**Wheeled pool floor cleaner driven by the filter pump's return water**

**Who and why**
- Owners of above-ground pools want a clean floor without brushing it by hand. Battery robots cost them too much, and they don't want electricity in the water.

**What it must do**
- Run on filter pumps rated from 5,678 to 12,113 litres an hour. The smallest gives 0.2 bar when shut off.
- Cross a pool of 6.7 m within a minute on the smallest pump.
- Leave each wall by itself, on a new track. The owner can adapt its path to the pool.
- Pick up sand and leaves and hold 1.7 litres, or 2.5 kg wet. It is emptied without tools.

**What it connects to**
- 7 m of standard 32 mm corrugated hose from the return fitting, with a lipped end of 39 x 3 mm. A valve in the hose kit can be set to keep 0.3 bar at the cleaner.

**Limits**
- With the hose off: 500 x 380 x 260 mm, for the carton.
- At most 3 kg dry, yet it must stay on the floor.
- Nothing hard may rub on the vinyl liner.

**Loads and environment**
- 1 bar inside if an outlet blocks.
- 100 N on one wheel at a wall; 100 N from a hand holding it under to let the air out; 30 N on any part that sticks up.
- Chlorinated water and summer sun.

**Business**
- 50,000 a year, at a works cost of at most 30 euros without the hose kit.
- We make plastic goods. Our works has a toolroom, blow and injection moulding, vacuum forming, extrusion, sheet-metal presses and folding, CNC machining, tube bending, welding and assembly. Regular suppliers cover castings, rubber, textiles, springs, fasteners, motors and electronics.

# The design

## What the smallest pump leaves to work with

The pump stops at 0.2 bar and the hose takes its share, so I estimate 0.08 bar at the cleaner. Water then leaves an opening at √(2 × 8,000 / 1,000) = 4 m/s. I give it a 15 mm driving mouth (177 mm²) and six 4.5 mm jets for picking up dirt (95 mm²). With a flow coefficient of 0.8 they pass 0.87 l/s, or 3,100 l/h. That is 7 W of water power for travel, turning and suction.

## Pushing with water, not with gears

A turbine could drive the wheels. At 0.16 m/s a 100 mm wheel turns at 31 rpm, while a 40 mm runner in a 4 m/s jet turns at about 950. That asks for a 31:1 gear train with a reverse, running in sandy water, and it strains the 30 euros.

A free jet needs no gears. Its ideal thrust is 2 × 0.008 N/mm² × 177 mm² = 2.8 N. After losses and a 25° upward slope I expect 1.8 N forward and 0.16 m/s. The slope also presses the cleaner down with 1.8 × tan 25° = 0.8 N. All four wheels run free.

The jet sits on a nozzle that turns on a fixed feed tube, and passes 12 mm beside the axis. So it turns the nozzle with 1.8 × 12 = 22 N mm.

## Feeling the wall

A timed reversal is the obvious choice, but the fastest pump crosses 6.7 m in about 22 s and the slowest in 42 s. A timer set for the slow one leaves the fast one pushing at a wall for 20 s.

Travel itself is the better signal. A flap, 62 mm wide and 125 mm high, rides on the nozzle. Drag lays it back, and its claw hooks under one of two catches in the shell, 180° apart, which hold the jet in line with travel. At 0.16 m/s the upright flap feels up to ½ × 1,000 × 0.16² × 1.2 × 0.0078 = 0.12 N, or 7 N mm about its axle. Its buoyancy rights it with about 2 N mm. At a wall the drag ends, the claw lets go and the jet swings to the other catch.

The claw's face spirals so that the catch's push passes the axle by 11 mm. That push helps to free the claw against its own friction.

## Leaving on a new track

A fixed skewed axle would retrace its arc after every reversal. Here the rear axle pivots near one end and its free end trails. It stands square one way and at an angle the other. A dial underneath ends the swing at 2, 4 or 6°. With a 332 mm wheelbase the arcs are 332 / tan 6° = 3.2 m, then 4.7 and 9.5 m.

## Lifting sand with the rest of the water

The six small jets blow along two 28 mm mixing tubes on the tray's floor and draw water in through two inlets. One jet per tube of equal area would be 7.8 mm across. It would need about 69 mm to fill the tube, against 40 mm for three small ones; along its roof the tube gives 58 mm from the jets' tips to the outlet.

I estimate a draw of 2,200 l/h, or 0.61 l/s. Through 1,450 mm² of inlets that is 0.42 m/s. Under the skirt, with some 500 mm of edge, a 3.3 mm gap and four gates for leaves, it is about 0.28 m/s; sand moves at 0.2. Rubber flaps keep the dirt in when the pump stops, and a 0.2 mm mesh lets clean water out.

## A tray that leaves downward

A lid in the deck would have to open beneath the turning nozzle, so the tray drops out below after two quarter-turn latches. It plugs on to the feed tube with an O-ring. At 1 bar the water pushes it down with π/4 × 40.8² × 0.1 = 130 N, which the latches have to carry. It holds 2 litres.

## Body, axles and staying down

The body is two ASA mouldings that meet 46 mm over the floor, with 2.5 mm walls. ASA stands sun better than ABS. Acetal would run well, but chlorine cracks it, so none is used.

The hard nose stands 9 mm ahead of the front tyres, so at a wall met head-on it would touch first. At a slant a hard corner would, when the rear leads with its axle swung: the trailing tyre gets there first only from about 18°. So a soft strip, 4 mm thick and 14 mm high, runs across each nose and round its corners until they face 52° to the side. On the fastest pump some 12 kg, with the water inside, arrives at 0.3 m/s. That is 0.5 J, which I expect to squeeze the strip by 2 to 3 mm.

The axles are 316 stainless. With 100 N on a wheel, the 8 mm neck sees 100 × 53.5 / 50.3 = 106 MPa, about half of yield. Two ballast plates of 0.1 kg lie low in the noses. Each offsets about 90 ml of trapped air, and I expect the total to stay under 3 kg.

## A coupling without threads

A threaded hose union needs unscrewing cores. A two-lug bayonet needs only two slides in the collar and two windows in the nut, so the cost aim chooses it.

The hose cuff turns under the nut. Water presses its flange on a polythene washer, which is also the seal. At 0.3 bar that is π/4 × 44.8² × 0.03 = 47 N, and 47 × 0.1 × 21 mm is about 0.1 N m of friction. The same washer serves above and below the nozzle. The hose nut is cemented on, so the owner has nothing to tighten.

## Fifty thousand sets

Each plastic piece gets its own steel injection mould. The body halves and tray draw straight up and down. The nozzle takes three slides, for the elbow, the flap's axle and the capped port; its ring, spout and cap are moulded apart and welded on, which opens the chamber to a plain core. The feed tube and flap are PP, which suits the flap because it is lighter than water. The tyres and the nose strips are TPE. The skirt and non-return flaps are pressed EPDM, the ballast is stamped, the axles are turned, and the mesh is die-cut and moulded into its frame. Hose, brush, O-rings, steel washers and screws are bought.

## Putting it together and keeping it going

Ballast, dial, spring, axles and their carriers drop into the lower body from above, and a soft strip hooks over its rim at each nose. The shell, with the feed tube screwed in, closes over them with eight screws from below and traps the axles and the strips. The finished tray and its latches follow, then the wheels, each held by a cap and one screw. The nozzle goes over the tube and the collar holds it with three screws. The hose locks on last, by a quarter turn.

Nozzle and flap lift off as one spare after those three screws. There are no cables; the hose is the only supply.

## Check against the brief

- **Pump range, a minute across:** to be tested. 42 s is expected on the smallest pump.
- **Leaving walls, new tracks, adjustable path:** the three settings are there; the reversal is to be tested. A heavy, slow cleaner with little friction in the nozzle may skip a catch. That stays open: before release the nozzle's swing must be timed against the cleaner's start, and its friction or the jet's 12 mm offset changed to suit.
- **Sand and leaves:** to be tested.
- **1.7 litres:** met, with 2 litres. **2.5 kg:** to be tested for sag.
- **Emptying without tools:** met, but the cleaner must be turned over.
- **Hose:** met; the cuff takes the lipped 32 mm end, and the 39 x 3 mm lip has a seat 39.3 mm across and 3 mm deep.
- **Size:** met, at 454 x 328 x 230 mm with the rear axle fully swung and the flap upright.
- **Mass:** 2.7 kg by estimate, to be weighed. **Staying down:** to be tested.
- **Liner:** met at a wall by the sums above, where the nose strips or the tyres touch first. Over the floor, the lowest hard parts, the latch grips, are 5.8 mm up at rest. On folds, to be tested. The tray sinks under pressure; full and after creep it may drop 3.8 mm, which leaves 0.7 mm under the soft skirt.
- **1 bar:** the nozzle's round wall sees about 1 MPa; welds, elbow, latches and bayonet are to be tested.
- **100 N on a wheel:** met in the axle; the mouldings are to be tested. **100 N from a hand:** to be tested.
- **30 N on a raised part:** the flap's ribs see about 11 MPa; its stub is to be tested.
- **Chlorine and sun:** materials chosen for them, but the PP flap needs a sun-stabilised grade, which isn't specified yet; ageing to be tested.
- **30 euros:** not costed. The jet drive, the bayonet and the shared washer serve it.
- **50,000 a year:** not shown. Wheels, tyres and hub caps come to 200,000 of each, so mould cavities and machine hours are to be worked out.

design.py (build123d, millimetres) builds the pieces and their assembly, and ends with product, the parts list, where each made piece names the folder of its shop programs. Its other words: bodies: what moves as one, the first standing still; joins: how the copies of a body hold; joints: a tree, each at 0 in the pose drawn; after: joints that move first; holds_by: the pair that keeps a setting, or hand, or load; lifted: off the floor for this move; stops: copies that meet at the end of a range; rolls: how it runs on the floor; springs: their two ends; order: each copy with the way it comes from, and how far; show: about six seconds of the product at work; comes_out: pulls right out; along: threaded on before the wire is fixed; limbs: a latch, tab or flap that bends as part of its piece; carries: the load of its use; yearly: how many are made in a year; spec: the ratings, loads, sizes and flows of such a product; turn: leaves its place by turning; tools: tool points with their payload. Part 1 of 2:

FILE: design.py
"""Jet-driven pool floor cleaner on four free wheels, fed by the filter pump through a 32 mm hose."""

import functools
import math
from bisect import bisect

from build123d import *


# ---- Mouldings
WALL = 2.5
DRAFT, LONG_DRAFT = 0.6, 0.55  # ribs, bosses and bores; deep walls
PLAY = 0.2  # a side, between mouldings that run
CLOSE = 0.15  # a side, where the gap must also keep water or sand back
PILOT, PILOT_DEPTH, BOSS_D, CLEAR_D, WELL_D = 2.8, 12.5, 7.4, 3.9, 8.4  # for ST3.5 tapping screws
WASHER_D, WASHER_BORE, WASHER_T = 12, 4.3, 1  # ISO 7093 size 4
FRICTION_RING, FRICTION_GLAND = (10, 1.5), 1.2  # O-ring, bore x cord, and the room that squeezes it

# ---- Plan of the body at the seam: one quarter, from the nose to the side pod
HALF_LENGTH, SEAM = 223, 46
CORNER, FLANK, WAIST, POD = (213, 101), (150, 108), (85, 111), (65, 147)
CORNER_R, WAIST_R, POD_R = 32, 14, 23
NOSE_STRIP, NOSE_STRIP_END = (4, 37, 51), 205  # soft strip on each nose: thickness, from z, to z; the x where it ends round the corners
NOSE_STRIP_WEB, NOSE_STRIP_HOOK = 1.5, (2, 4)  # its thickness in the seam; the hook behind the lower body's wall: thickness, depth

# ---- Upper shell: height of the skin at each x, across SKIN_Y
SKIN_Y = (0, 40, 58, 70, 82, 92, 102, 112, 122, 134, 147)
SKIN = {
    0: (91, 91, 91, 91, 92, 94, 97, 94, 83, 78, 76),
    30: (91, 91, 91, 91, 93, 96, 99, 95, 83, 78, 76),
    58: (91, 91, 91, 93, 97, 101, 104, 99, 84, 77, 75),
    85: (90, 90, 90, 94, 99, 101, 102, 98, 85, 77, 75),
    110: (88, 88, 89, 90, 94, 97, 99, 98, 90, 80, 75),
    137: (83, 83, 85, 81, 80, 85, 90, 91, 90, 80, 75),
    162: (76, 76, 77, 74, 75, 79, 84, 85, 85, 80, 75),
    190: (68, 68, 70, 71, 72, 74, 76, 76, 76, 76, 76),
    223: (63, 63, 64, 65, 65, 65, 65, 65, 65, 65, 65),
}
SHOULDER, LEAN = 10, 2  # width of the rounded edge, and how far the side wall leans in under it
DECK, CROWN_R, DISH_R, DISH_BANK = 91, 34, 98, 22  # the flat dish that the flap sweeps
PAD_D, DECK_HOLE = 46, 40.2
PLINTH = (46.5, 36, 1.4)  # low cone under the nozzle: radius at its foot and top, height
HANDLE = (181, 206, 44, 6)  # grip opening at the seam: from x, to x, half width, corner radius
# its flare: z, and growth inward, outward, sideways
HANDLE_FLARE = ((45, 0, 0, 0), (53, 0.5, 0.6, 0.5), (61, 1.5, 2, 1.6), (68, 4, 4, 4), (75, 10, 6.5, 8), (82, 21, 10, 14))
VENTS = (((137, 82), (107, 86), 2.4), ((137, 87), (107, 91), 2.4), ((163, 79), (155, 81), 4.5))  # from, to, width
POD_VENT, NOSE_VENT = (131, 25, 4), (215.5, 21, 3.5)  # distance from the middle, half length, width
ARROW_VENT = ((95, 87), (94, 100), (71, 99))
RAMP_R, RAMP_FROM, CATCH_AT, CATCH_DEPTH = (85, 104), -130, -69, 10  # the claw runs down this ramp to its catch
CATCH_LIP = 0.8  # the catch is a window, and the claw hooks under this edge of the deck
APRON_R, APRON_DEPTH = 47, 0.6
CASE_SCREWS = ((111, 72, 68), (197, 72, 47.5))  # x, y and height of the joint
BOSS_SINK = 2
KEEPER_T = 1.4  # tabs that hold the screen down
KEEPERS = ((90, 56, 0, 10, False), (30, 121, 90, 10, False), (20, 56, 90, 40, True))  # x, y, bearing, length, over its webs

# ---- Lower body
BELLY, NOSE_RISE, RISE_FROM, BELLY_R, BODY_DRAFT = 12, 21, 138, 6, 2
FLOOR = BELLY + WALL
DRAIN = (216, 5, 4)  # x, length, width
GUIDES = ((0, POD[1], 90), (115, 109.8, 90), (HALF_LENGTH, 0, 0))  # ribs that line the shell up: x, y, bearing
GUIDE = (6, 1.6, 3)  # depth, thickness, height over the seam
RIB_T, RIBS_Y = 1.6, 52
BALLAST, BALLAST_R, BALLAST_X, BALLAST_Z = (34, 96, 4), 4, 157, 27
BALLAST_HOLES, BALLAST_HOLE_D = 52, 5

# ---- Axles
FRONT_X, AXLE_X, WHEEL_R, TRACK = -164, 168, 50, 285
AXLE_Z = WHEEL_R
AXLE_D, JOURNAL_D, SHOULDER_Y, AXLE_END, AXLE_EDGE = 10, 8, 112, 152.5, 0.5
HUB_THREAD, HUB_PITCH, HUB_TAPPED, HUB_DRILL, HUB_DRILLED = 4, 0.7, 12, 3.3, 16  # M4
GROOVE_Y, GROOVE_W = 89, 4  # the axle turns in its carriers at these necks
CARRIER, CARRIER_Z, TONGUE = (18, 3.6), (37, 60), (6, 6)  # width, thickness; foot, shoulder; the pivot's width and height
TOWER_WALL, TOWER_TOP, NOTCH_PLAY = 2, 48, 1.2
STEER = 6
SWINGS = (STEER, 4, 2)  # the selector's three settings
SELECTOR_Y, SELECTOR_D, SELECTOR_BORE, SELECTOR_LIFT = 64, 16, 12, 3
SELECTOR_Z, VANE_Z, VANE_T, SEAT_DEPTH = (20, 56), (42, 53), 3, 2.5
GRIP_Z, GRIP_WELL_D, GRIP_WELL_TOP = 13, 28, 23
SPRING_Z, SPRING_TOP = 22, 50
SPRING_D, SPRING_WIRE, SPRING_COILS, SPRING_FREE = 10.4, 0.7, 7, 37

# ---- Wheels; z = 0 is the middle of the tread
TYRE_W, RIM_R, RIM_W, TYRE_CROWN, TYRE_EDGE = 35, 43.5, 32, 1.2, 3.5
BEAD, TYRE_STRETCH = (0.8, 2.6), 0.3  # height, width; how far the tyre is moulded under the rim
TREADS, TREAD = 36, (3.6, 2.5, 5.5)  # a row; width, depth, start from the middle
SPOKES, SPOKE_T, LANE_W, POCKET_R, LANE_DIP = 5, 2.5, 17.5, 2.6, 2
WEB_Z, WEB_HOLE_D, WEB_HOLE_R = -5, 8, 33
HUB_D, HUB_RING_D, CAP_D = 13.4, 38.6, 37
CAP_FACE, CAP_SKIRT, CAP_FLOOR = 15.5, 4.5, 2
WHEEL_PHASES = (15, 18, 8, 8)

# ---- Column
NOZZLE_Z, NOZZLE_TOP, NOZZLE_TURN = 94, 162, -48
NOZZLE_SIDE = ((39, 96), (35.5, 99), (33.2, 105), (30.4, 117), (28.8, 132), (28.4, 146), (28.3, 162))  # r, z
NOZZLE_ROOM = ((33.6, 96), (31.6, 101), (30.4, 106), (27.9, 117), (26.3, 132), (25.9, 146), (25.6, 159.5))
RING_D, RING_T, RING_SLEEVE = 70, 2, 7
THRUST, END_PLAY = (40.4, 45, 1.2), 0.8  # washer: bore, outside, thickness
JET_D, JET_YAW, JET_RISE, JET_Z, JET_LENGTH = 35, 26.5, 25, 114, 108
JET_OFFSET = 12  # the jet passes the axis by this much, and turns the nozzle with three times its friction
JET_BORE, ELBOW_AT, MOUTH_D, MOUTH_R = 31, 42, 15, 7  # mouth and venturi jets are matched to the smallest pump
PORT_D, PORT_Z, PORT_FACE, LID_DEPTH = 41, 126.5, 44, 17
FLAP_Z, STUB_D, STUB_BORE, STUB_ROOT_D, STUB_ROOT, STUB_END = 104.5, 13, 8.4, 17, 39.7, 79.5
PIN_HEAD, PIN_LENGTH = (15, 3.5), 12
KEY_R, KEY_ARC, KEY_END, FLAP_TILT = 9.5, (104, 132), 76, 55  # the key on the stub that stops the flap both ways
KEYWAY_R = 12  # outside of the barrel's closed back
BARREL_D, BARREL = 18, (40, 79.2)
PADDLE, PADDLE_TOP, PADDLE_R = (40, 102), 125, 10
GAP, TAB_DROP = (88.5, 10.5), 4.5  # the notch for the pin's head: outer edge, height
CLAW_X, CLAW_T, CLAW_TIP = 95, 3, 1.6
CLAW_REACH, CLAW_RELEASE = 9.5, 14  # how far the catch lies behind the axle at full tilt; the tilt at which the claw lets go
CLAW_ARM = 11  # the catch's force passes the axle by this much, which offsets the friction that it causes at the lip and in the barrel
CLAW_BACK = ((24.5, 1), (21, 12), (9, 20))  # y, z
FLAP_RIBS, FLAP_RIB_PITCH = 4, 11  # on its back, for a knock of 30 N at the tip
FLAP_RIB = ((9, -7.5), (21, 9), (21, 60), (12.2, 109), (9, 109))  # y, z: from the barrel up to the float
FLOAT, FLOAT_R, FLOAT_Z, FLOAT_WALL = (52, 8, 3.5), 3.5, 112.5, 1.6
TUBE_FOOT, TUBE_FLANGE_Z = 55, 82
TUBE_BORE, TUBE_D, TUBE_FLANGE_D, TUBE_SCREWS_R = 33.8, 38.4, 70, 29
COLLAR_SCREWS_R = 14.2  # three bosses in the feed tube's mouth
SPIGOT_D, TUBE_RING, TUBE_GROOVE, TUBE_GROOVE_Z = 40.8, (37, 2), (37.3, 2.7), 60  # 13 % of squeeze
WINDOW, WINDOW_Z = (22, 34), 131
COLLAR_Z, COLLAR_TOP, COLLAR_D, COLLAR_LIP_D, COLLAR_LIP_Z = 161.5, 176, 67, 70, 174
NECK_D, NECK_TOP, NECK_RIB, NECK_RIB_AT = 52, 203, (2.5, 1.6, 10), 50  # rib: height, thickness, length; its bearing
NECK_BORE = 45.3
NECK_RING = (45, 2)  # the O-ring lies still, on the neck's end
NECK_GROOVE = (46, 2.5, 1.45)  # inside diameter, width, depth; the ring is stretched into it and stays there when the hose is off
LUG_R, LUG_W, LUG_Z, LUG_T = 29.4, 29, 194.5, 3.5  # quarter-turn bayonet on the neck
LUG_STOP, LUG_CLICK = (2.3, 3), 0.35  # its end stop: thickness, height; how far the bead that keeps it shut stands in the nut's way
UNION_D, UNION_Z, UNION_TOP = 67, 191, 213.5
UNION_BORE, CROWN_TOP, CLASP_R, CLASP_W = 60.2, 207, 26.6, 24  # the nut's two clasps go under the neck's lugs
UNION_FLUTES, NUT_FLUTES = (10, 30, 0.6), (14, 6, 1)  # count, radius, depth
CUFF_D, CUFF_BORE, CUFF_FOOT, CUFF_TOP, CUFF_FLANGE = 40, 35.6, 180, 239, (44.8, 3)
HOSE_RING, HOSE_GROOVE = (32, 1.5), (2.1, 1.15)  # O-ring under the hose's lip; groove: width, depth
NUT_Z, NUT_BELL_D, NUT_WAIST, NUT_D, NUT_TOP = 214.5, 62.5, 224, 51.5, 244.5
NUT_RING_D, NUT_RING_TOP = 39.6, 251
NUT_SLEEVE_Z, NUT_SLEEVE_T, NUT_WALL = 227, 1.4, 2.7
HOSE_BORE, HOSE_D, HOSE_PITCH, HOSE_TOP = 32, 36, 4.6, 440  # 32 mm pool hose
HOSE_WAVE, HOSE_WALL = 0.25, 1
HOSE_LIP, HOSE_SPIGOT = (39, 3), 14

# ---- Debris tray
TRAY_PLAN, TRAY_R, TRAY_TOP, TRAY_LIP = ((95, 68), (46, 126)), 14, 72, 8
TRAY_WALL, TRAY_PLAY, WELL_PLAY, WELL_TOP = 2.9, 0.5, 3, 30
PULL_Y, PULL_TAB, FINGER_ROOM = -24, (12, 44), (31, 52)  # a tab at each end, and the room behind it: beyond the lip, across
THROAT, THROAT_R, THROAT_END, OUTLET_SLANT = 28, 5, 86, 60  # two square mixing tubes lie along y on the tray's floor
INLET, INLET_R, INLET_Y = (26, 30), 8, 44
COVER, COVER_R, COVER_T = (40, 216), 8, 2
SKIRT_T, SKIRT_FLANGE, SKIRT_SEAT = 1.2, 3, 1
SKIRT_GAP = 4.5  # over the floor at rest; at work the water presses the tray down, and the lip must still run clear
GATE = (28, 9)  # the gates for leaves in line with the inlets: width, height
VENTURI_D, VENTURI_BORE, VENTURI_LENGTH, VENTURI_Y = 7, 4.5, 3, 25
VENTURI_SPOTS = ((-7, 20), (7, 20), (0, 10))  # across, and over the cover; each fills its third of the tube within 40 mm
VENTURI_PLATE, VENTURI_SLOT = (30, 29, 1.8), (31, 29.3, 2.6)  # width, height, thickness
VALVE_T, VALVE_ROOT, VALVE_LIFT = 1.2, 14, 65
STUD_D, STUD_BARB, STUD_PITCH = 4, (5.4, 2), 10
SCREEN_RIM, SCREEN_RIB, SCREEN_RIBS, SCREEN_WEB, MESH_T = 9, 4, (40, 72), 5, 0.5
SCREEN_GROOVE, SCREEN_LIP = 5, 1.8  # the tray's rim runs in a groove: its depth, and the lips beside it
CLIP_Y, CLIP, CLIP_EYE, NIB_Z, NIB = 52, (20, 20), (12, 5), 56, 0.8  # clip: width, length; its eye: width, height
BRUSH, BRUSH_X, BRUSH_Z, TUFT_D, TUFT_PITCH = (12, 210, 3), 36, 28, 2.5, 6
PEG_D = 7.4  # a latch turns on it
LATCH_AT, LATCH_NOSE, LATCH_TAIL, LATCH_W, LATCH_HUB, LATCH_GRIP, LATCH_LEAD = (119, 36), 27, 19, 21, (17, 8), 3.5, 0.8

PIVOT_Y = -GROOVE_Y
CARRIERS = ((FRONT_X, -GROOVE_Y), (FRONT_X, GROOVE_Y), (AXLE_X, PIVOT_Y))
SELECTOR_X = AXLE_X - (SELECTOR_Y - PIVOT_Y) * math.tan(math.radians(STEER)) - (AXLE_D + SELECTOR_D) / 2 / math.cos(math.radians(STEER))
SELECTOR = Pos(SELECTOR_X, SELECTOR_Y) * Rot(0, 0, SWINGS[1])  # x toward the axle
SETTING = 360 / len(SWINGS)  # turn from one to the next
THROAT_TOP, SILL = BELLY + THROAT + WALL, FLOOR + SKIRT_SEAT
KEEPER_Z = TRAY_TOP + WALL + PLAY
COLLAR_SEAT, TUBE_TOP = NOZZLE_TOP + THRUST[2] + END_PLAY, COLLAR_TOP - WALL
CROWN_Z = NECK_TOP + PLAY
CUFF_FLANGE_Z = CROWN_Z - THRUST[2] - CUFF_FLANGE[1]
LATCH_SEAT = BELLY - PLAY + LATCH_HUB[1] - WALL
LATCH_ROOF = LATCH_SEAT + WALL + FRICTION_GLAND
SIGNS = ((1, 1), (-1, 1), (-1, -1), (1, -1))
BOTH_ENDS = (Location(), Rot(0, 0, 180))
PIVOT = Pos(AXLE_X, PIVOT_Y)
JET = Rot(0, 0, -JET_YAW) * Pos(-JET_OFFSET, 0, JET_Z) * Rot(JET_RISE - 90, 0, 0)  # z along the jet
PORT = Pos(0, 0, PORT_Z) * Rot(90, 0, 0)  # z along the capped port
STUB = Pos(0, 0, FLAP_Z) * Rot(0, -90, 0)  # z along the flap's axle, x up
OUTLET = Plane((0, THROAT_END, THROAT_TOP)).rotated((-OUTLET_SLANT, 0, 0))  # z out of a mixing tube, y down its slanted end


# ---------------------------------------------------------------- features that many pieces share
def slope(length, draft=DRAFT):
    return abs(length) * math.tan(math.radians(draft))


class Post(BasePartObject):
    """A round boss or cored hole on the z axis: d across at z0, narrowing by its draft toward z1."""

    def __init__(self, d, z0, z1, draft=DRAFT, mode=Mode.ADD):
        base = Plane((0, 0, z0), x_dir=(1, 0, 0), z_dir=(0, 0, z1 - z0))
        r, length = d / 2, abs(z1 - z0)
        super().__init__(Solid.make_cone(r, r - slope(length, draft), length, base) if draft else Solid.make_cylinder(r, length, base), mode=mode)


class Pilot(Post):
    """The cored hole for a tapping screw that enters at z0."""

    def __init__(self, z0, z1, mode=Mode.SUBTRACT):
        super().__init__(PILOT + 0.1, z0, z1, LONG_DRAFT, mode)


class Pad(BasePartObject):
    """A rib, pad or pocket: the sketch at z0, narrowing by its draft toward z1."""

    def __init__(self, sketch, z0, z1, draft=DRAFT, mode=Mode.ADD):
        faces = [Pos(0, 0, z0) * (f if f.normal_at().Z * (z1 - z0) > 0 else -f) for f in sketch.faces()]
        way = Vector(0, 0, z1 - z0)
        super().__init__(Part([Solid.extrude_taper(f, way, draft) if draft else Solid.extrude(f, way) for f in faces]), mode=mode)


def section(*points):
    """Half section (r, z) of a round piece; a third number rounds that corner."""
    with BuildSketch(Plane.XZ) as half:
        with BuildLine():
            Polyline(*[p[:2] for p in points], close=True)
        make_face()
        for r, z, radius in (p for p in points if len(p) == 3):
            fillet(half.vertices().sort_by_distance((r, z, 0))[0], radius)
    return half.sketch


def oblong(length, width, radius=0, at=(0, 0)):
    with BuildSketch() as shape:
        RectangleRounded(length, width, radius) if radius else Rectangle(length, width)
    return Pos(*at) * shape.face()


def slot(a, b, width):
    a, b = Vector(a), Vector(b)
    with BuildSketch() as shape:
        SlotCenterPoint((a + b) / 2, b, width)
    return shape.face()


def polygon(corners):
    """An outline through corners (x, y, radius)."""
    with BuildSketch() as shape:
        with BuildLine():
            Polyline(*[c[:2] for c in corners], close=True)
        make_face()
        for x, y, radius in corners:
            fillet(shape.vertices().sort_by_distance((x, y, 0))[0], radius)
    return shape.face()


def sector(r0, r1, a0, a1):
    with BuildSketch() as shape:
        with BuildLine():
            inner, outer = CenterArc((0, 0), r0, a0, a1 - a0), CenterArc((0, 0), r1, a0, a1 - a0)
            Line(inner @ 0, outer @ 0)
            Line(inner @ 1, outer @ 1)
        make_face()
    return shape.face()


def grown(face, amount):
    return Face(face.outer_wire().offset_2d(amount)) if amount else face


def quarters(x, y):
    return [(sx * x, sy * y) for sx, sy in SIGNS]


def cradle(x0, x1, y0, y1, radius, way):
    """A notch across y for an axle that lies anywhere from x0 to x1, open upward (way 1) or downward (-1)."""
    reach = 2 * radius
    flare = slope(reach + radius, 2)
    with BuildPart() as notch:
        with BuildSketch(Plane.XZ.offset(-y0)) as end:
            with BuildLine():
                Polyline((x0 - radius, AXLE_Z - way * radius), (x1 + radius, AXLE_Z - way * radius), (x1 + radius + flare, AXLE_Z + way * reach),
                         (x0 - radius - flare, AXLE_Z + way * reach), close=True)
            make_face()
            fillet(end.vertices().group_by(Axis.Y)[0 if way > 0 else -1], radius)
        extrude(amount=y0 - y1)
    return notch.part


def axle_notches(way):
    """Where the axles leave the body. The rear one's free end bears in a long slot, whose far end stops it square."""
    radius, (y0, y1) = AXLE_D / 2 + NOTCH_PLAY, (FLANK[1] - 6, FLANK[1] + 2)
    swing = math.tan(math.radians(STEER))
    return [
        cradle(FRONT_X, FRONT_X, y0, y1, radius, way),
        cradle(FRONT_X, FRONT_X, -y1, -y0, radius, way),
        cradle(AXLE_X - (y1 - PIVOT_Y) * swing - 1, AXLE_X - 2 * CLOSE, y0, y1, AXLE_D / 2 + CLOSE, way),
        cradle(AXLE_X, AXLE_X + (y1 + PIVOT_Y) * swing, -y1, -y0, radius, way),
    ]


def grip_outline(inward=0, outward=0, sideways=0):
    x0, x1, half, radius = HANDLE
    return oblong(x1 + outward - x0 + inward, 2 * (half + sideways), radius + sideways, ((x0 - inward + x1 + outward) / 2, 0))


# ---------------------------------------------------------------- upper shell
@functools.cache
def plan_quarter():
    with BuildLine() as rim:
        TangentArc((HALF_LENGTH, 0), CORNER, tangent=(0, 1))
        ThreePointArc(CORNER, FLANK, WAIST)
        Polyline(WAIST, POD, (0, POD[1]))
        for corner, radius in ((CORNER, CORNER_R), (WAIST, WAIST_R), (POD, POD_R)):
            fillet(rim.vertices().sort_by_distance(corner)[0], radius)
    return rim.wire()


def all_round(edges):
    return Wire([copy for e in edges for copy in (e, e.mirror(Plane.YZ), e.rotate(Axis.Z, 180), e.mirror(Plane.XZ))])


def faired(stations, values, at):
    """A fair curve through the values, level at the first station, which is a plane of symmetry."""
    k, last = min(bisect(stations, at), len(stations) - 1) - 1, len(stations) - 1
    p, q = ((values[min(i + 1, last)] - values[i - 1]) / (stations[min(i + 1, last)] - stations[i - 1]) if i else 0 for i in (k, k + 1))
    h = stations[k + 1] - stations[k]
    t = (at - stations[k]) / h
    return (1 + 2 * t) * (1 - t) ** 2 * values[k] + t * (1 - t) ** 2 * h * p + t * t * (3 - 2 * t) * values[k + 1] + t * t * (t - 1) * h * q


def skin_height(x, y):
    z = faired(list(SKIN), [faired(SKIN_Y, row, abs(y)) for row in SKIN.values()], abs(x))
    bank = min(max((math.hypot(x, y) - DISH_R) / DISH_BANK, 0), 1)
    return z - max(z - DECK, 0) * (1 - bank * bank * (3 - 2 * bank))


@functools.cache
def skin_rings(along=44, up=12, across=24):
    """Quarter rings of the skin: from the seam up the wall and over its rounded edge, then in to the crown."""
    rim = [(plan_quarter() @ (i / along), plan_quarter() % (i / along)) for i in range(along + 1)]
    rings = []
    for k in range(up + 1):
        turn = math.pi / 2 * k / up
        rise = math.sin(turn)
        spots = [p + Vector(-t.Y, t.X) * (SHOULDER * (1 - math.cos(turn)) ** 1.5 + LEAN * rise) for p, t in rim]
        rings.append([Vector(p.X, p.Y, SEAM + (skin_height(p.X, p.Y) - SEAM) * rise) for p in spots])
    crown = [Vector(CROWN_R, 0).rotate(Axis.Z, 90 * i / along) for i in range(along + 1)]
    for k in range(1, across + 1):
        spots = [p + (c - p) * (k / across) ** 1.2 for p, c in zip(rings[up], crown)]
        rings.append([Vector(p.X, p.Y, skin_height(p.X, p.Y) if k < across else DECK) for p in spots])
    return rings


def skin_sections(inset=0):
    """The rings as closed sections, moved in square to the skin by inset."""
    rings, sections = skin_rings(), []
    for k, ring in enumerate(rings):
        beside = [Vector(ring[1].X, -ring[1].Y, ring[1].Z), *ring, Vector(-ring[-2].X, ring[-2].Y, ring[-2].Z)]
        below, above = rings[max(k - 1, 0)], rings[min(k + 1, len(rings) - 1)]
        points = [p - (beside[i + 2] - beside[i]).cross(above[i] - below[i]).normalized() * inset for i, p in enumerate(ring)]
        if inset and k in (0, len(rings) - 1):
            points = [Vector(p.X, p.Y, DECK - inset if k else SEAM - 1) for p in points]
        ends = [Vector(0, (points[1] - points[0]).length), Vector(-(points[-1] - points[-2]).length, 0)]
        sections.append(all_round([Edge.make_spline(points, ends, parameters=list(range(len(points))), scale=False)]))
    return sections


def grip_funnel(wall=0):
    """The opening behind a handle, which rolls out into the bonnet."""
    return Solid.make_loft([(Pos(0, 0, z - bool(wall) * 2) * grip_outline(a + wall, b + wall, c + wall)).outer_wire() for z, a, b, c in HANDLE_FLARE])


def claw_ramp(wall=0):
    """A curved trough in the dish that falls to the catch."""
    middle, spread = sum(RAMP_R) / 2, math.degrees(wall / RAMP_R[0])
    start, catch = (Vector(middle, 0, DECK - wall - depth).rotate(Axis.Z, a) for a, depth in ((RAMP_FROM, 2 * APRON_DEPTH), (CATCH_AT, CATCH_DEPTH)))
    fall = catch - start
    with BuildPart() as trough:
        Pad(sector(RAMP_R[0] - wall, RAMP_R[1] + wall, RAMP_FROM - spread, CATCH_AT + spread), DECK - CATCH_DEPTH - 2 * WALL, DECK + 10, -2)
        split(bisect_by=Plane(start, z_dir=fall.cross(Vector(-fall.Y, fall.X))))
    return trough.part


def catch_window():
    """Opens the ramp's end wall, and leaves the deck's edge as a lip."""
    face = slope(CATCH_DEPTH + 2 * WALL - CATCH_LIP, 2)
    lip = Rot(0, 0, CATCH_AT) * Pos(sum(RAMP_R) / 2, face, DECK - CATCH_LIP)
    with BuildPart() as window:
        Pad(oblong(RAMP_R[1] - RAMP_R[0] - 3, 3 * WALL, at=(0, 1.5 * WALL - 1.2)), -CATCH_DEPTH - 2 * WALL, 1, 3)
        split(bisect_by=Plane.XY.rotated((-25, 0, 0)), keep=Keep.BOTTOM)
    return lip * window.part


def vent_outlines():
    (pod_y, pod_half, pod_w), (nose_x, nose_half, nose_w) = POD_VENT, NOSE_VENT
    vents = [slot((sx * a[0], sy * a[1]), (sx * b[0], sy * b[1]), width) for a, b, width in VENTS for sx, sy in SIGNS]
    vents += [polygon([(sx * x, sy * y, 1) for x, y in ARROW_VENT]) for sx, sy in SIGNS]
    return vents + [end * v for end in BOTH_ENDS for v in (slot((-pod_half, pod_y), (pod_half, pod_y), pod_w),
        slot((nose_x, -nose_half), (nose_x, nose_half), nose_w))]


@functools.cache
def shell_outside():
    """All that lies under the shell's show face."""
    with BuildPart() as outside:
        add(Solid.make_loft(skin_sections()))
        with Locations((0, 0, DECK - PLAY)):
            Cone(*PLINTH, align=(Align.CENTER, Align.CENTER, Align.MIN))
        Post(PAD_D + 0.2, DECK - 1, NOZZLE_Z - THRUST[2], 2)
        Post(DECK_HOLE + 0.2, NOZZLE_Z, DECK - 2 * WALL, mode=Mode.SUBTRACT)
        with Locations(*BOTH_ENDS):
            add(grip_funnel(), mode=Mode.SUBTRACT)
            Pad(sector(APRON_R, RAMP_R[0] + 2, RAMP_FROM + 0.5, CATCH_AT - 0.5), DECK - APRON_DEPTH, DECK + 3, -10, mode=Mode.SUBTRACT)
            add(claw_ramp(), mode=Mode.SUBTRACT)
        for vent in vent_outlines():
            level = skin_height(vent.center().X, vent.center().Y)
            Pad(vent, level - 14, level + 14, -DRAFT, mode=Mode.SUBTRACT)
    return outside.part


@functools.cache
def shell_inside():
    """The room under the shell, less its bosses, tabs and the walls behind its recesses."""
    roof = max(map(max, SKIN.values())) + 2
    with BuildPart() as inside:
        add(Solid.make_loft(skin_sections(WALL)))
        with Locations(*BOTH_ENDS):
            add(grip_funnel(WALL), mode=Mode.SUBTRACT)
            add(claw_ramp(WALL), mode=Mode.SUBTRACT)
            add(catch_window())
        for x, y, bearing, length, webbed in KEEPERS:
            with Locations(*quarters(x, y)):
                Pad(Rot(0, 0, bearing) * oblong(length, KEEPER_T), KEEPER_Z + SCREEN_WEB * webbed, roof, -DRAFT, mode=Mode.SUBTRACT)
        with Locations(*CARRIERS):
            add(pivot_boss(roof), mode=Mode.SUBTRACT)
        with Locations(SELECTOR):
            add(selector_post(roof), mode=Mode.SUBTRACT)
        for x, y, z in CASE_SCREWS:
            with Locations(*quarters(x, y)):
                add(screw_boss(z, roof), mode=Mode.SUBTRACT)
        with PolarLocations(TUBE_SCREWS_R, 4, 45):
            Post(BOSS_D, TUBE_FLANGE_Z, DECK, -DRAFT, mode=Mode.SUBTRACT)
            Pilot(TUBE_FLANGE_Z, DECK - 1.3, Mode.ADD)
        add(axle_notches(-1))
    return inside.part


def screw_boss(tip, root):
    with BuildPart() as boss:
        Post(BOSS_D, tip, root, -DRAFT)
        Pilot(tip, root)
    return boss.part


def pivot_boss(root):
    """Takes a carrier's tongue, and bears on its shoulders."""
    tip, bore = CARRIER_Z[1] + CLOSE, TONGUE[0] + 2 * PLAY
    with BuildPart() as boss:
        Post(bore + 2 * TOWER_WALL, tip, root, -DRAFT)
        Post(bore, tip, root, mode=Mode.SUBTRACT)
        Post(bore + 1, tip, tip + 1, 35, mode=Mode.SUBTRACT)  # lead-in
    return boss.part


def selector_post(root):
    """Guides the selector and seats its spring; the rib across it ends the lift."""
    with BuildPart() as post:
        Post(SELECTOR_BORE - 2 * PLAY - 0.2, SPRING_TOP, root, -DRAFT)
        chamfer(post.edges().sort_by(Axis.Z)[0], 0.5)
        Pad(oblong(SELECTOR_D + 1, KEEPER_T), SELECTOR_Z[1] + SELECTOR_LIFT, root, -DRAFT)
        Post(SPRING_D - 2 * SPRING_WIRE - 1, SPRING_TOP, root, mode=Mode.SUBTRACT)
    return post.part


def nose_outline(amount):
    """The plan at the seam, moved forward by amount or, below zero, moved in all round."""
    plan = Face(all_round(plan_quarter().edges()))
    return Pos(amount, 0) * plan if amount > 0 else grown(plan, amount)


def nose_band(inner, outer, z0, z1):
    """What lies between two such outlines, across the nose and round its corners."""
    length = HALF_LENGTH + 10 - NOSE_STRIP_END
    with BuildPart() as band:
        Pad(nose_outline(outer), z0, z1, 0)
        Pad(oblong(length, 2 * POD[1], at=(NOSE_STRIP_END + length / 2, 0)), z0, z1, 0, mode=Mode.INTERSECT)
        Pad(nose_outline(inner), z0, z1, 0, mode=Mode.SUBTRACT)
    return band.part


def make_upper_shell():
    with BuildPart() as shell:
        add(shell_outside())
        add(shell_inside(), mode=Mode.SUBTRACT)
        with Locations(*BOTH_ENDS):  # room in the seam for the nose strips
            add(nose_band(-WALL - 1, 1, SEAM - 1, SEAM + NOSE_STRIP_WEB), mode=Mode.SUBTRACT)
    return shell.part


def make_nose_strip():
    """Meets the pool's wall before the hard nose does. It hooks over the lower body's rim, and the shell traps it."""
    (out, foot, top), (hook, depth), back = NOSE_STRIP, NOSE_STRIP_HOOK, WALL + PLAY
    with BuildPart() as strip:
        add(nose_band(0, out, foot, top))
        add(nose_band(-back - hook / 2, out / 2, SEAM, SEAM + NOSE_STRIP_WEB))
        add(nose_band(-back - hook, -back, SEAM - depth, SEAM + NOSE_STRIP_WEB))
        Pad(oblong(10, GUIDE[1] + 1, at=(HALF_LENGTH - WALL - 5, 0)), foot, top, 0, mode=Mode.SUBTRACT)  # passes the guide rib
    return strip.part


# ---------------------------------------------------------------- lower body
def octagon(plan, radius):
    return [(sx * x, sy * y, radius) for sx, sy in SIGNS for x, y in plan[:: sx * sy]]


def tray_outline(amount=0):
    return grown(polygon(octagon(TRAY_PLAN, TRAY_R)), amount)


def hull(inset=0):
    """The pan: drafted sides, a belly that rises to both noses, and a rounded chine."""
    radius = ((HALF_LENGTH - RISE_FROM) ** 2 + NOSE_RISE**2) / (2 * NOSE_RISE)
    with BuildPart() as pan:
        Pad(grown(Face(all_round(plan_quarter().edges())), -inset), SEAM, BELLY - 1, BODY_DRAFT)
        with BuildSketch(Plane.XZ):
            with Locations((0, BELLY + radius)):
                SlotCenterToCenter(2 * RISE_FROM, 2 * (radius - inset))
        extrude(amount=2 * POD[1], both=True, mode=Mode.INTERSECT)
        sides = [f for f in pan.faces() if abs(f.normal_at().Z) < 0.2]
        belly = [f for f in pan.faces() if f.normal_at().Z < -0.2]
        fillet([e for f in belly for e in f.edges() if any(e in side.edges() for side in sides)], BELLY_R - inset)
    return pan.part


def finger_room(wall=0):
    """Behind each of the tray's pull tabs."""
    start, end = TRAY_PLAN[0][0] - 10, TRAY_PLAN[0][0] + TRAY_LIP + FINGER_ROOM[0]
    return oblong(end - start + 2 * wall, FINGER_ROOM[1] + 2 * wall, 6 + wall, ((start + end) / 2, PULL_Y))


@functools.cache
def body_outside():
    """All that lies over the lower body's underside."""
    with BuildPart() as outside:
        add(hull())
        Pad(oblong(2 * HALF_LENGTH + 10, 2 * POD[1] + 10), SEAM, TRAY_TOP + 10, 0)
        Pad(tray_outline(TRAY_LIP + TRAY_PLAY), BELLY - 1, FLOOR, mode=Mode.SUBTRACT)
        Pad(tray_outline(WELL_PLAY), BELLY, WELL_TOP + 1, mode=Mode.SUBTRACT)
        with Locations(*BOTH_ENDS):
            Pad(grip_outline(), SEAM + 1, BELLY, -1.5, mode=Mode.SUBTRACT)
            Pad(oblong(*DRAIN[1:], 1, (DRAIN[0], 0)), BELLY + NOSE_RISE + 6, BELLY, -1, mode=Mode.SUBTRACT)
            Pad(finger_room(), BELLY - 1, WELL_TOP - WALL, 1, mode=Mode.SUBTRACT)
            with Locations(LATCH_AT):
                Post(LATCH_HUB[0] + 0.8, BELLY - 1, LATCH_ROOF, mode=Mode.SUBTRACT)
                Post(PEG_D, LATCH_SEAT, LATCH_ROOF + 1, -DRAFT)
                Post(FRICTION_RING[0], LATCH_ROOF - FRICTION_GLAND + PLAY, LATCH_ROOF + 1, 0)
                Pilot(LATCH_SEAT, LATCH_SEAT + 10)
        for x, y, z in CASE_SCREWS:
            with Locations(*quarters(x, y)):
                Post(WELL_D, z - WALL, BELLY - 1, -DRAFT, mode=Mode.SUBTRACT)
                Post(CLEAR_D, z - WALL - 1, z + 1, 0, mode=Mode.SUBTRACT)
        with Locations(SELECTOR):
            Post(GRIP_WELL_D, BELLY - 1, GRIP_WELL_TOP, 1, mode=Mode.SUBTRACT)
            for k in range(len(SWINGS)):  # one, two and three ticks
                with PolarLocations((SELECTOR_D + GRIP_WELL_D) / 4, k + 1, (SETTING - 8) * k, 16 * (k + 1)):
                    Pad(oblong(3.5, 1.2), GRIP_WELL_TOP - 1, GRIP_WELL_TOP + 0.5, 3, mode=Mode.SUBTRACT)
    return outside.part


@functools.cache
def body_inside():
    """The room in and over the lower body, less its wells, towers and ribs."""
    with BuildPart() as inside:
        add(hull(WALL))
        Pad(oblong(2 * HALF_LENGTH + 20, 2 * POD[1] + 20), SEAM, TRAY_TOP + 12, 0)
        # well for the tray
        Pad(tray_outline(TRAY_LIP + TRAY_PLAY + WALL), BELLY + 1, FLOOR + WALL, mode=Mode.SUBTRACT)
        Pad(tray_outline(WELL_PLAY + WALL), FLOOR, WELL_TOP, mode=Mode.SUBTRACT)
        with Locations(*BOTH_ENDS):
            Pad(grip_outline(WALL, WALL, WALL), SEAM, BELLY + 1, -1.5, mode=Mode.SUBTRACT)
            Pad(finger_room(WALL), BELLY + 1, WELL_TOP, 1, mode=Mode.SUBTRACT)
            with Locations(LATCH_AT):
                Post(LATCH_HUB[0] + 0.8 + 2 * WALL, BELLY + 1, LATCH_ROOF + WALL, mode=Mode.SUBTRACT)
                Post(BOSS_D, LATCH_ROOF, LATCH_SEAT + 10, mode=Mode.SUBTRACT)
            with Locations((BALLAST_X, 0)), GridLocations(0, BALLAST_HOLES, 1, 2):
                Post(BOSS_D, BALLAST_Z, BELLY + 1, -DRAFT, mode=Mode.SUBTRACT)
                Pilot(BALLAST_Z, BALLAST_Z - 10.5, Mode.ADD)
        with Locations(*quarters((TRAY_PLAN[0][0] + WELL_PLAY + HANDLE[0] + 1) / 2, RIBS_Y)):
            Pad(oblong(HANDLE[0] - TRAY_PLAN[0][0] - WELL_PLAY - 1, RIB_T), BELLY + 1, BALLAST_Z - 3, mode=Mode.SUBTRACT)
        # screw towers, each with a seat for the shell's boss
        for x, y, z in CASE_SCREWS:
            with Locations(*quarters(x, y)):
                Post(WELL_D + 2 * 2, z + BOSS_SINK, BELLY + 1, -DRAFT, mode=Mode.SUBTRACT)
                Post(BOSS_D + 2 * PLAY, z, z + BOSS_SINK + 1, -3)
        for x, y, bearing in GUIDES:
            for place in {(sx * x, sy * y, sy * bearing if bearing else 90 - sx * 90) for sx, sy in SIGNS}:
                with Locations(Pos(*place[:2]) * Rot(0, 0, place[2])):
                    add(guide_rib(), mode=Mode.SUBTRACT)
        with Locations(*CARRIERS):
            add(axle_tower(), mode=Mode.SUBTRACT)
        # the selector's bearing, with three seats for its vanes
        with Locations(SELECTOR):
            bore, rim = SELECTOR_D + 2 * PLAY, VANE_Z[0] + SEAT_DEPTH
            Post(GRIP_WELL_D + 2 * WALL, BELLY + 1, GRIP_WELL_TOP + WALL, 1, mode=Mode.SUBTRACT)
            Post(bore + 2 * TOWER_WALL, rim, GRIP_WELL_TOP, -DRAFT, mode=Mode.SUBTRACT)
            Post(bore + 0.05, rim + 1, GRIP_WELL_TOP)
            Post(bore + 1.2, rim, rim - 1, 40)  # lead-in
            with PolarLocations(bore / 2, len(SWINGS)):
                Pad(oblong(4 * TOWER_WALL, VANE_T + 2 * PLAY), VANE_Z[0], rim + 1, -3)
        add(axle_notches(1))
    return inside.part


def guide_rib():
    """Stands on the side wall at x = 0 and reaches up inside the shell."""
    depth, thickness, height = GUIDE
    with BuildPart() as rib:
        Pad(oblong(depth + WALL, thickness - 0.4, at=(-(depth + WALL) / 2 - 1.2, 0)), SEAM, BELLY + 1, -DRAFT)
        Pad(oblong(depth - 0.5, thickness - 0.4, at=(-depth / 2 - WALL - 1.1, 0)), SEAM, SEAM + height)
    return rib.part


def axle_tower():
    """A tube in which a carrier's legs stand; the axle lies in its notched rim."""
    bore = CARRIER[0] + 3 * PLAY
    with BuildPart() as tower:
        Post(bore + 2 * TOWER_WALL - 0.4, TOWER_TOP, BELLY + 1, -DRAFT)
        Post(bore, TOWER_TOP, BELLY + 1, mode=Mode.SUBTRACT)
        Post(bore + 1, TOWER_TOP, TOWER_TOP - 1, 35, mode=Mode.SUBTRACT)  # lead-in
        add(cradle(-NOTCH_PLAY, NOTCH_PLAY, -bore, bore, AXLE_D / 2 + CLOSE, 1), mode=Mode.SUBTRACT)
    return tower.part


def make_lower_body():
    with BuildPart() as body:
        add(body_outside())
        add(body_inside(), mode=Mode.SUBTRACT)
    return body.part


def make_ballast():
    with BuildPart() as plate:
        with BuildSketch():
            RectangleRounded(*BALLAST[:2], BALLAST_R)
            with GridLocations(0, BALLAST_HOLES, 1, 2):
                Circle(BALLAST_HOLE_D / 2, mode=Mode.SUBTRACT)
        extrude(amount=BALLAST[2])
    return plate.part


# ---------------------------------------------------------------- axles
def make_axle():
    """Along z. It is free to turn, so that the rear one rolls across its slot and does not have to slide."""
    r, journal, edge, neck = AXLE_D / 2, JOURNAL_D / 2, AXLE_EDGE, GROOVE_W / 2
    point = HUB_DRILL / 2 / math.tan(math.radians(59))
    drilled, tapped = AXLE_END - HUB_DRILLED, AXLE_END - HUB_TAPPED
    half = [
        (0, drilled - point), (HUB_DRILL / 2, drilled), (HUB_DRILL / 2, tapped), (HUB_THREAD / 2, tapped), (HUB_THREAD / 2, AXLE_END),  # tapped hole
        (journal - edge, AXLE_END), (journal, AXLE_END - edge), (journal, SHOULDER_Y), (r, SHOULDER_Y),  # wheel journal
        (r, GROOVE_Y + neck), (journal, GROOVE_Y + neck), (journal, GROOVE_Y - neck), (r, GROOVE_Y - neck),  # neck for the carrier
    ]
    with BuildPart() as axle:
        revolve(section(*half, *[(x, -z) for x, z in reversed(half)]), Axis.Z)
    return axle.part


def make_axle_carrier():
    """A fork that straddles an axle's neck, and swivels about z between the lower body's tower and the shell's boss."""
    (foot, shoulder), r, tongue = CARRIER_Z, CARRIER[0] / 2, TONGUE[0] / 2
    top = shoulder + TONGUE[1]
    with BuildPart() as carrier:
        revolve(section(
            (0, foot), (r - 0.8, foot), (r, foot + 1.5), (r, shoulder),  # legs, with a lead-in
            (tongue, shoulder), (tongue, top - 1.5), (tongue - 0.8, top), (0, top),  # pivot
        ), Axis.Z)
        Box(2 * r + 1, CARRIER[1], 2 * top + 1, mode=Mode.INTERSECT)
        add(cradle(0, 0, -r, r, JOURNAL_D / 2 + CLOSE, -1), mode=Mode.SUBTRACT)
        Pad(oblong(JOURNAL_D + 2, 2 * r), foot, AXLE_Z - JOURNAL_D, 3, mode=Mode.SUBTRACT)  # mouth
    return carrier.part


def vane_reach(swing):
    """From the selector's axis to the rear axle at that angle."""
    turn = math.radians(swing)
    return (AXLE_X - SELECTOR_X) * math.cos(turn) - (SELECTOR_Y - PIVOT_Y) * math.sin(turn) - AXLE_D / 2


def make_angle_selector():
    """A sprung dial, pushed up to be turned: its hub or one of its two vanes ends the rear axle's swing."""
    (foot, top), seat = SELECTOR_Z, VANE_Z[0]
    with BuildPart() as dial:
        Post(SELECTOR_D, seat, foot)
        Post(SELECTOR_D, seat, top)
        chamfer(dial.edges().sort_by(Axis.Z)[0], 0.5)
        for k, swing in enumerate(SWINGS[1:], 1):
            Pad(Rot(0, 0, -SETTING * k) * slot((SELECTOR_BORE / 2, 0), (vane_reach(swing) - VANE_T / 2, 0), VANE_T), *VANE_Z)
        Pad(polygon([(-6.5, -1.8, 1), (7, -0.7, 0.5), (7, 0.7, 0.5), (-6.5, 1.8, 1)]), foot, GRIP_Z)  # grip and pointer
        Post(SELECTOR_BORE, top, SPRING_Z, mode=Mode.SUBTRACT)
        Post(SELECTOR_BORE + 1.2, top, top - 1, 40, mode=Mode.SUBTRACT)  # lead-in
    return dial.part


def make_selector_spring():
    # 3 N as fitted, 4 N with the dial pushed up; the coils are drawn as their sleeve
    with BuildPart() as spring:
        Post(SPRING_D, 0, SPRING_TOP - SPRING_Z, 0)
        Post(SPRING_D - 2 * SPRING_WIRE, 0, SPRING_TOP - SPRING_Z, 0, mode=Mode.SUBTRACT)
    return spring.part


# ---------------------------------------------------------------- wheels
HUB_IN, HUB_OUT = SHOULDER_Y + 0.3 - TRACK / 2, AXLE_END - 0.3 - TRACK / 2


def wheel_pockets():
    """One three-cornered pocket, and the straight lane next to it."""
    inner, outer = HUB_RING_D / 2 + SPOKE_T, RIM_R - 2.2
    with BuildSketch() as corner:
        add(sector(inner - 6, outer, -180 / SPOKES, 180 / SPOKES))
        with PolarLocations(outer / 2, 2, -180 / SPOKES, 720 / SPOKES):
            Rectangle(outer + 4, LANE_W + 2 * SPOKE_T, mode=Mode.SUBTRACT)
        fillet(corner.vertices(), POCKET_R)
    with BuildSketch() as lane:
        add(sector(inner, outer, -45, 45))
        Rectangle(2 * RIM_R, LANE_W, mode=Mode.INTERSECT)
        fillet(lane.vertices(), 1)
    return corner.face(), Rot(0, 0, 180 / SPOKES) * lane.face()


def make_wheel():
    """The outer face looks along +z."""
    half, (bead, bead_w), web_top = RIM_W / 2, BEAD, WEB_Z + WALL
    edge, room = RIM_R - slope(half), RIM_R - WALL
    corner, lane = wheel_pockets()
    with BuildPart() as wheel:
        revolve(section(
            (0, half), (edge, half), (RIM_R, bead_w / 2), (RIM_R + bead, 0), (RIM_R, -bead_w / 2), (edge, -half),  # rim and the tyre's bead
            (room + slope(half), -half), (room, WEB_Z), (HUB_D / 2 + slope(WEB_Z - HUB_IN), WEB_Z),  # hollow of the inner face
            (HUB_D / 2, HUB_IN), (0, HUB_IN),  # hub
        ), Axis.Z)
        revolve(section(  # recess for the hub cap
            (HUB_D / 2, HUB_OUT), (HUB_D / 2 + slope(half), web_top), (HUB_RING_D / 2 - slope(half), web_top),
            (HUB_RING_D / 2, half), (0, half), (0, HUB_OUT),
        ), Axis.Z, mode=Mode.SUBTRACT)
        with PolarLocations(0, SPOKES):
            Pad(corner, half, web_top, mode=Mode.SUBTRACT)
            Pad(lane, half, web_top, mode=Mode.SUBTRACT)
            Pad(Rot(0, 0, 180 / SPOKES) * oblong(10, LANE_W - 0.4, at=(RIM_R - 2, 0)), half - LANE_DIP, half + 1, -3, mode=Mode.SUBTRACT)
            add(wheel_gusset())
        with PolarLocations(WEB_HOLE_R, SPOKES, 180 / SPOKES):
            Post(WEB_HOLE_D, WEB_Z - 1, web_top + 1, 0, mode=Mode.SUBTRACT)
        for end in (HUB_IN, HUB_OUT):
            Post(JOURNAL_D + 0.3, WEB_Z, end, -DRAFT, mode=Mode.SUBTRACT)
    return wheel.part


def wheel_gusset():
    with BuildPart() as gusset:
        Pad(oblong(RIM_R - 1 - HUB_D / 2 + 1, 2, at=((RIM_R - 2 + HUB_D / 2) / 2, 0)), WEB_Z + 0.5, -RIM_W / 2 - 4)
        split(bisect_by=Plane((HUB_D / 2, 0, -RIM_W / 2 - 3), z_dir=(-14, 0, RIM_R - HUB_D / 2)))
    return gusset.part


def make_tyre():
    half, bore, (bead, bead_w), (width, depth, start) = TYRE_W / 2, RIM_R - TYRE_STRETCH, BEAD, TREAD
    with BuildPart() as tyre:
        with BuildSketch(Plane.XZ) as band:
            with BuildLine():
                crown = ThreePointArc((WHEEL_R - TYRE_CROWN, -half), (WHEEL_R, 0), (WHEEL_R - TYRE_CROWN, half))
                Polyline(crown @ 1, (bore, half), (bore, bead_w / 2), (bore + bead, 0), (bore, -bead_w / 2), (bore, -half), crown @ 0)
            make_face()
            fillet(band.vertices().filter_by(lambda v: v.X > WHEEL_R - 2 * TYRE_CROWN), TYRE_EDGE)
        revolve(axis=Axis.Z)
        for way, phase in ((1, 0), (-1, 180 / TREADS)):
            with PolarLocations(WHEEL_R - depth + 3, TREADS, phase):
                Pad(oblong(6, width, 1), way * start, way * (half + 1), -1, mode=Mode.SUBTRACT)
    return tyre.part

def make_hub_cap():
    """z = 0 bears on the axle's end."""
    face, r, hole = CAP_FACE + TRACK / 2 - AXLE_END, CAP_D / 2, HUB_THREAD / 2 + 0.25
    with BuildPart() as cap:
        revolve(section(
            (hole, 0), (HUB_D / 2 - 0.1, 0), (HUB_D / 2, face - 2),  # boss
            (r - 2, face - 2.4), (r - 1.9, face - CAP_SKIRT), (r, face - CAP_SKIRT), (r - 0.1, face - 0.4, 1),  # disc and skirt
            (WELL_D / 2 + 0.3, face), (WELL_D / 2 + 0.2, CAP_FLOOR), (hole, CAP_FLOOR),  # well for the screw's head
        ), Axis.Z)
    return cap.part


# ---------------------------------------------------------------- column
def journal(z):
    """The radius of the feed tube where the nozzle runs on it."""
    return TUBE_D / 2 + slope(COLLAR_SEAT - z, LONG_DRAFT)


COLLAR_SCREWS = [Rot(0, 0, 90 + 120 * k) * Pos(COLLAR_SCREWS_R, 0) for k in range(3)]


def tube_bore():
    """The water way, less the bosses for the collar's screws."""
    with BuildPart() as bore:
        with Locations(Rot(0, 0, -90)):
            Post(TUBE_BORE, TUBE_FOOT, TUBE_TOP, LONG_DRAFT)
        with Locations(*COLLAR_SCREWS):
            Post(BOSS_D, TUBE_TOP, TUBE_TOP - PILOT_DEPTH - 2, mode=Mode.SUBTRACT)
    return bore.part


def make_feed_tube():
    under, (root, width) = TUBE_FLANGE_Z - WALL, TUBE_GROOVE
    foot, top = SPIGOT_D / 2 - slope(under - TUBE_FOOT), TUBE_D / 2 - slope(TUBE_TOP - COLLAR_SEAT, LONG_DRAFT)
    with BuildPart() as tube:
        revolve(section(
            (0, TUBE_FOOT), (foot - 0.8, TUBE_FOOT), (foot, TUBE_FOOT + 1.5), (SPIGOT_D / 2, under),  # spigot for the tray
            (TUBE_FLANGE_D / 2, under), (TUBE_FLANGE_D / 2 - slope(WALL), TUBE_FLANGE_Z),  # flange
            (journal(TUBE_FLANGE_Z), TUBE_FLANGE_Z), (top, TUBE_TOP - 1), (top - 0.6, TUBE_TOP), (0, TUBE_TOP),  # journal, and the collar's seat
        ), Axis.Z)
        with PolarLocations(SPIGOT_D / 2 + 3, 4):  # hold the middle of the screen down
            Pad(oblong(8, RIB_T), under, KEEPER_Z)
        add(tube_bore(), mode=Mode.SUBTRACT)
        with Locations(*COLLAR_SCREWS):
            Pilot(TUBE_TOP, TUBE_TOP - PILOT_DEPTH)
        with BuildSketch(Plane.XZ), Locations((root / 2, TUBE_GROOVE_Z)):  # O-ring groove
            Rectangle(SPIGOT_D - root, width, align=(Align.MIN, Align.CENTER))
        revolve(axis=Axis.Z, mode=Mode.SUBTRACT)
        with PolarLocations(TUBE_SCREWS_R, 4, 45):
            Post(CLEAR_D, under, TUBE_FLANGE_Z, 0, mode=Mode.SUBTRACT)
        add(tube_windows(), mode=Mode.SUBTRACT)
    return tube.part


def tube_windows(reach=TUBE_D):
    with BuildPart() as window:
        Pad(oblong(WINDOW[1], WINDOW[0], 5), 8, reach, -1)
    return [end * Pos(0, 0, WINDOW_Z) * Rot(0, 90, 0) * window.part for end in BOTH_ENDS]


def make_thrust_washer():
    with BuildPart() as washer:
        Post(THRUST[1], 0, THRUST[2], 0)
        Post(THRUST[0], 0, THRUST[2], 0, mode=Mode.SUBTRACT)
    return washer.part


def nozzle_form(extra=0):
    with BuildPart() as form:
        with BuildSketch(Plane.XZ):
            with BuildLine():
                side = Spline(*[(r + extra, z) for r, z in NOZZLE_SIDE])
                Polyline(side @ 1, (0, NOZZLE_TOP), (0, NOZZLE_Z), (NOZZLE_SIDE[0][0] + extra, NOZZLE_Z), side @ 0)
            make_face()
        revolve(axis=Axis.Z)
    return Rot(0, 0, -30) * form.part


def nozzle_room():
    """The water chamber round the feed tube, with the ring's seat below and the upper bearing."""
    bore = journal(NOZZLE_ROOM[-1][1]) + CLOSE
    with BuildPart() as room:
        with BuildSketch(Plane.XZ):
            with BuildLine():
                side = Spline(*NOZZLE_ROOM)
                Polyline(side @ 1, (bore, NOZZLE_ROOM[-1][1]), (bore, NOZZLE_TOP), (0, NOZZLE_TOP), (0, NOZZLE_Z),
                         (RING_D / 2 + 0.1, NOZZLE_Z), (RING_D / 2 + 0.05, NOZZLE_Z + RING_T), side @ 0)
            make_face()
        revolve(axis=Axis.Z)
    return Rot(0, 0, -30) * room.part


def elbow(d, draft):
    """Runs along +y from the nozzle's middle to a round face that is square to the jet."""
    face = JET * Pos(0, 0, ELBOW_AT)
    root = Pos(0, -ELBOW_AT * 0.6, 0) * face
    return Solid.make_loft([place * Wire.make_circle(r) for place, r in ((root, d / 2 + draft), (face, d / 2))], ruled=True)


def make_nozzle():
    """The capped port looks along -y, the flap's axle along -x, and the jet up and back."""
    port, port_end = PORT * Rot(0, 0, 90), PORT_FACE - WALL
    with BuildPart() as nozzle:
        add(nozzle_form())
        add(elbow(JET_D, 0.4))
        with Locations(port):
            Post(PORT_D, port_end, 5, -DRAFT)
        with Locations(STUB):
            Post(STUB_ROOT_D, STUB_ROOT, 25, -DRAFT)
            Post(STUB_D, STUB_ROOT, STUB_END)
            Pad(sector(STUB_D / 2 - 1, KEY_R, *KEY_ARC), KEY_END, 28, -DRAFT)  # the flap's stop
        add(nozzle_room(), mode=Mode.SUBTRACT)
        add(elbow(JET_BORE, -0.4), mode=Mode.SUBTRACT)
        with Locations(port):
            Post(PORT_D - 2 * 2.2, port_end, 5, mode=Mode.SUBTRACT)
        with Locations(STUB):
            Post(STUB_BORE, STUB_END, STUB_ROOT - 6, mode=Mode.SUBTRACT)
    return nozzle.part


def make_nozzle_ring():
    """Closes the nozzle's foot and is its lower bearing."""
    bore = journal(NOZZLE_Z) + CLOSE
    with BuildPart() as ring:
        revolve(section(
            (bore + 0.5, 0), (RING_D / 2, 0), (RING_D / 2 - 0.05, RING_T), (bore + 2.1, RING_T),  # disc
            (bore + 2, RING_SLEEVE), (bore - slope(RING_SLEEVE), RING_SLEEVE), (bore, 0.5),  # bearing sleeve
        ), Axis.Z)
    return ring.part


def make_jet_spout():
    """Narrows to the driving jet; z = 0 is welded to the nozzle's elbow."""
    r, bore, length = JET_D / 2, JET_BORE / 2, JET_LENGTH - ELBOW_AT
    lean, inner = slope(length), JET_BORE / 2 - 1.7
    with BuildPart() as spout:
        revolve(section(
            (inner, -1), (bore - 0.8, -1), (bore - 0.05, 0),  # lip that centres it
            (r, 0), (r - lean, length, MOUTH_R), (MOUTH_D / 2, length),  # barrel and rounded end
            (MOUTH_D / 2 + 0.05, length - WALL), (inner - lean, length - WALL - 1.5, MOUTH_R - 3),  # mouth
        ), Axis.Z)
    return spout.part


def make_port_cap():
    """Along z, as it sits on the port; its rim follows the nozzle."""
    r, bore, rim = PORT_D / 2 + WALL, PORT_D / 2 + 0.05, PORT_FACE - LID_DEPTH
    with BuildPart() as cap:
        revolve(section(
            (0, PORT_FACE), (r, PORT_FACE, 1), (r - slope(LID_DEPTH), rim),
            (bore + slope(LID_DEPTH), rim), (bore, PORT_FACE - WALL), (0, PORT_FACE - WALL),
        ), Axis.Z)
        add(PORT.inverse() * nozzle_form(0.3), mode=Mode.SUBTRACT)
    return cap.part


def flap_bore():
    """The barrel's bore, with the closed keyway in which the nozzle's key limits the tilt."""
    with BuildPart() as bore:
        with Locations(Rot(0, -90, 0)):
            Post(STUB_D + 2 * PLAY, BARREL[0], BARREL[1])
            Pad(sector(STUB_D / 2 - 1, KEY_R + PLAY, KEY_ARC[0] - FLAP_TILT, KEY_ARC[1]), KEY_END + 0.7, BARREL[0], -DRAFT)
    return bore.part


FLAP_BACK = Plane((-sum(PADDLE) / 2, BARREL_D / 2, FLOAT_Z), x_dir=(1, 0, 0), z_dir=(0, 1, 0))


def fin(outline, thickness):
    """A rib or hook that stands on the flap's back at x = 0, drafted from there."""
    with BuildPart() as blade:
        with BuildSketch(Plane.YZ):
            add(outline)
        extrude(amount=thickness, both=True)
        with Locations(Plane((0, BARREL_D / 2, 0), x_dir=(1, 0, 0), z_dir=(0, 1, 0))):
            Pad(oblong(thickness, 2 * PADDLE_TOP), 0, CLAW_BACK[0][0], mode=Mode.INTERSECT)
    return blade.part


def on_lip(tilt):
    """Where the catch's lip touches the claw at that tilt, as (y, z) on the flap."""
    return Vector(CLAW_REACH + CLAW_ARM * math.radians(FLAP_TILT - tilt), DECK - CATCH_LIP - FLAP_Z).rotate(Axis.Z, tilt)


CLAW_FACE = [on_lip(tilt) for tilt in (FLAP_TILT + 7, (FLAP_TILT + CLAW_RELEASE) / 2, CLAW_RELEASE)]


def claw_outline():
    """A hook whose face spirals out from the axle: the jet's turning force can't lock it, so drag holds it and the float frees it."""
    root, tip = CLAW_FACE[0], CLAW_FACE[-1] + (CLAW_TIP, 0)
    with BuildSketch() as hook:
        with BuildLine():
            ThreePointArc(*CLAW_FACE)
            Line(CLAW_FACE[-1], tip)
            ThreePointArc(tip, *CLAW_BACK[:2])
            Polyline(*CLAW_BACK[1:], (BARREL_D / 2, root.Y), root)
        make_face()
    return hook.face()


def float_outline(inset=0):
    return oblong(FLOAT[0] - 2 * inset, FLOAT[1] - 2 * inset, FLOAT_R - inset)


def make_flap():
    """Its axle is the x axis; drag lays it back toward +y."""
    r, (x0, x1) = BARREL_D / 2, PADDLE
    claw, rib = fin(claw_outline(), CLAW_T), fin(Face(Wire.make_polygon(FLAP_RIB)), RIB_T)
    with BuildPart() as flap:
        with BuildSketch(Plane.XZ.offset(-r)) as paddle:
            with BuildLine():
                Polyline((-x0, 0), (-x0, PADDLE_TOP), (-x1, PADDLE_TOP), (-x1, -TAB_DROP),
                         (-GAP[0], -TAB_DROP), (-GAP[0], GAP[1]), (-BARREL[1], GAP[1]), (-BARREL[1], 0), close=True)
            make_face()
            fillet(paddle.vertices().group_by(Axis.Y)[-1], PADDLE_R)
        extrude(amount=WALL)
        with BuildSketch(Plane.YZ.offset(-BARREL[0])):
            Circle(KEYWAY_R)
            Polygon((0, -r), (KEYWAY_R + 1, 0.3 - r), (KEYWAY_R + 1, r + 0.5), (0, r), align=None, mode=Mode.INTERSECT)
            Circle(r)
        extrude(amount=BARREL[0] - BARREL[1])
        with Locations((-CLAW_X, 0, 0)):
            add(claw)
        with Locations((-sum(BARREL) / 2, 0, 0)), GridLocations(FLAP_RIB_PITCH, 0, FLAP_RIBS, 1):
            add(rib)
        add(flap_bore(), mode=Mode.SUBTRACT)
        with Locations(Rot(0, -90, 0)):  # lets the pin's head pass the tab
            Post(PIN_HEAD[0] + 2 * PLAY, GAP[0] - 1, x1 + 1, 0, mode=Mode.SUBTRACT)
        with Locations(FLAP_BACK):
            Pad(float_outline(), 0, FLOAT[2], 1)
            Pad(float_outline(FLOAT_WALL), FLOAT[2], 0, 1, mode=Mode.SUBTRACT)
    return flap.part


def make_float_lid():
    """Shuts 0.6 cm3 of air into the flap; z = 0 is the weld."""
    with BuildPart() as lid:
        Pad(float_outline(0.1), 0, FLOAT_WALL, 2)
        Pad(float_outline(FLOAT_WALL + 0.1), 0, -1.2, 3)
        Pad(float_outline(FLOAT_WALL + 1.3), -1.2, 0, 3, mode=Mode.SUBTRACT)
    return lid.part


def make_flap_pin():
    """z = 0 bears on the stub's end."""
    (d, height), r = PIN_HEAD, STUB_BORE / 2 - 0.05
    tip = r - slope(PIN_LENGTH)
    with BuildPart() as pin:
        revolve(section(
            (0, height), (d / 2 - 0.1, height, 0.8), (d / 2, 0),  # head
            (r, 0), (tip, 0.5 - PIN_LENGTH), (tip - 0.5, -PIN_LENGTH), (tip - 1.7, -PIN_LENGTH), (tip - 1.9, 1), (0, 1),  # hollow shank
        ), Axis.Z)
    return pin.part


def neck_radius(z):
    return NECK_D / 2 + slope(NECK_TOP - z, LONG_DRAFT)
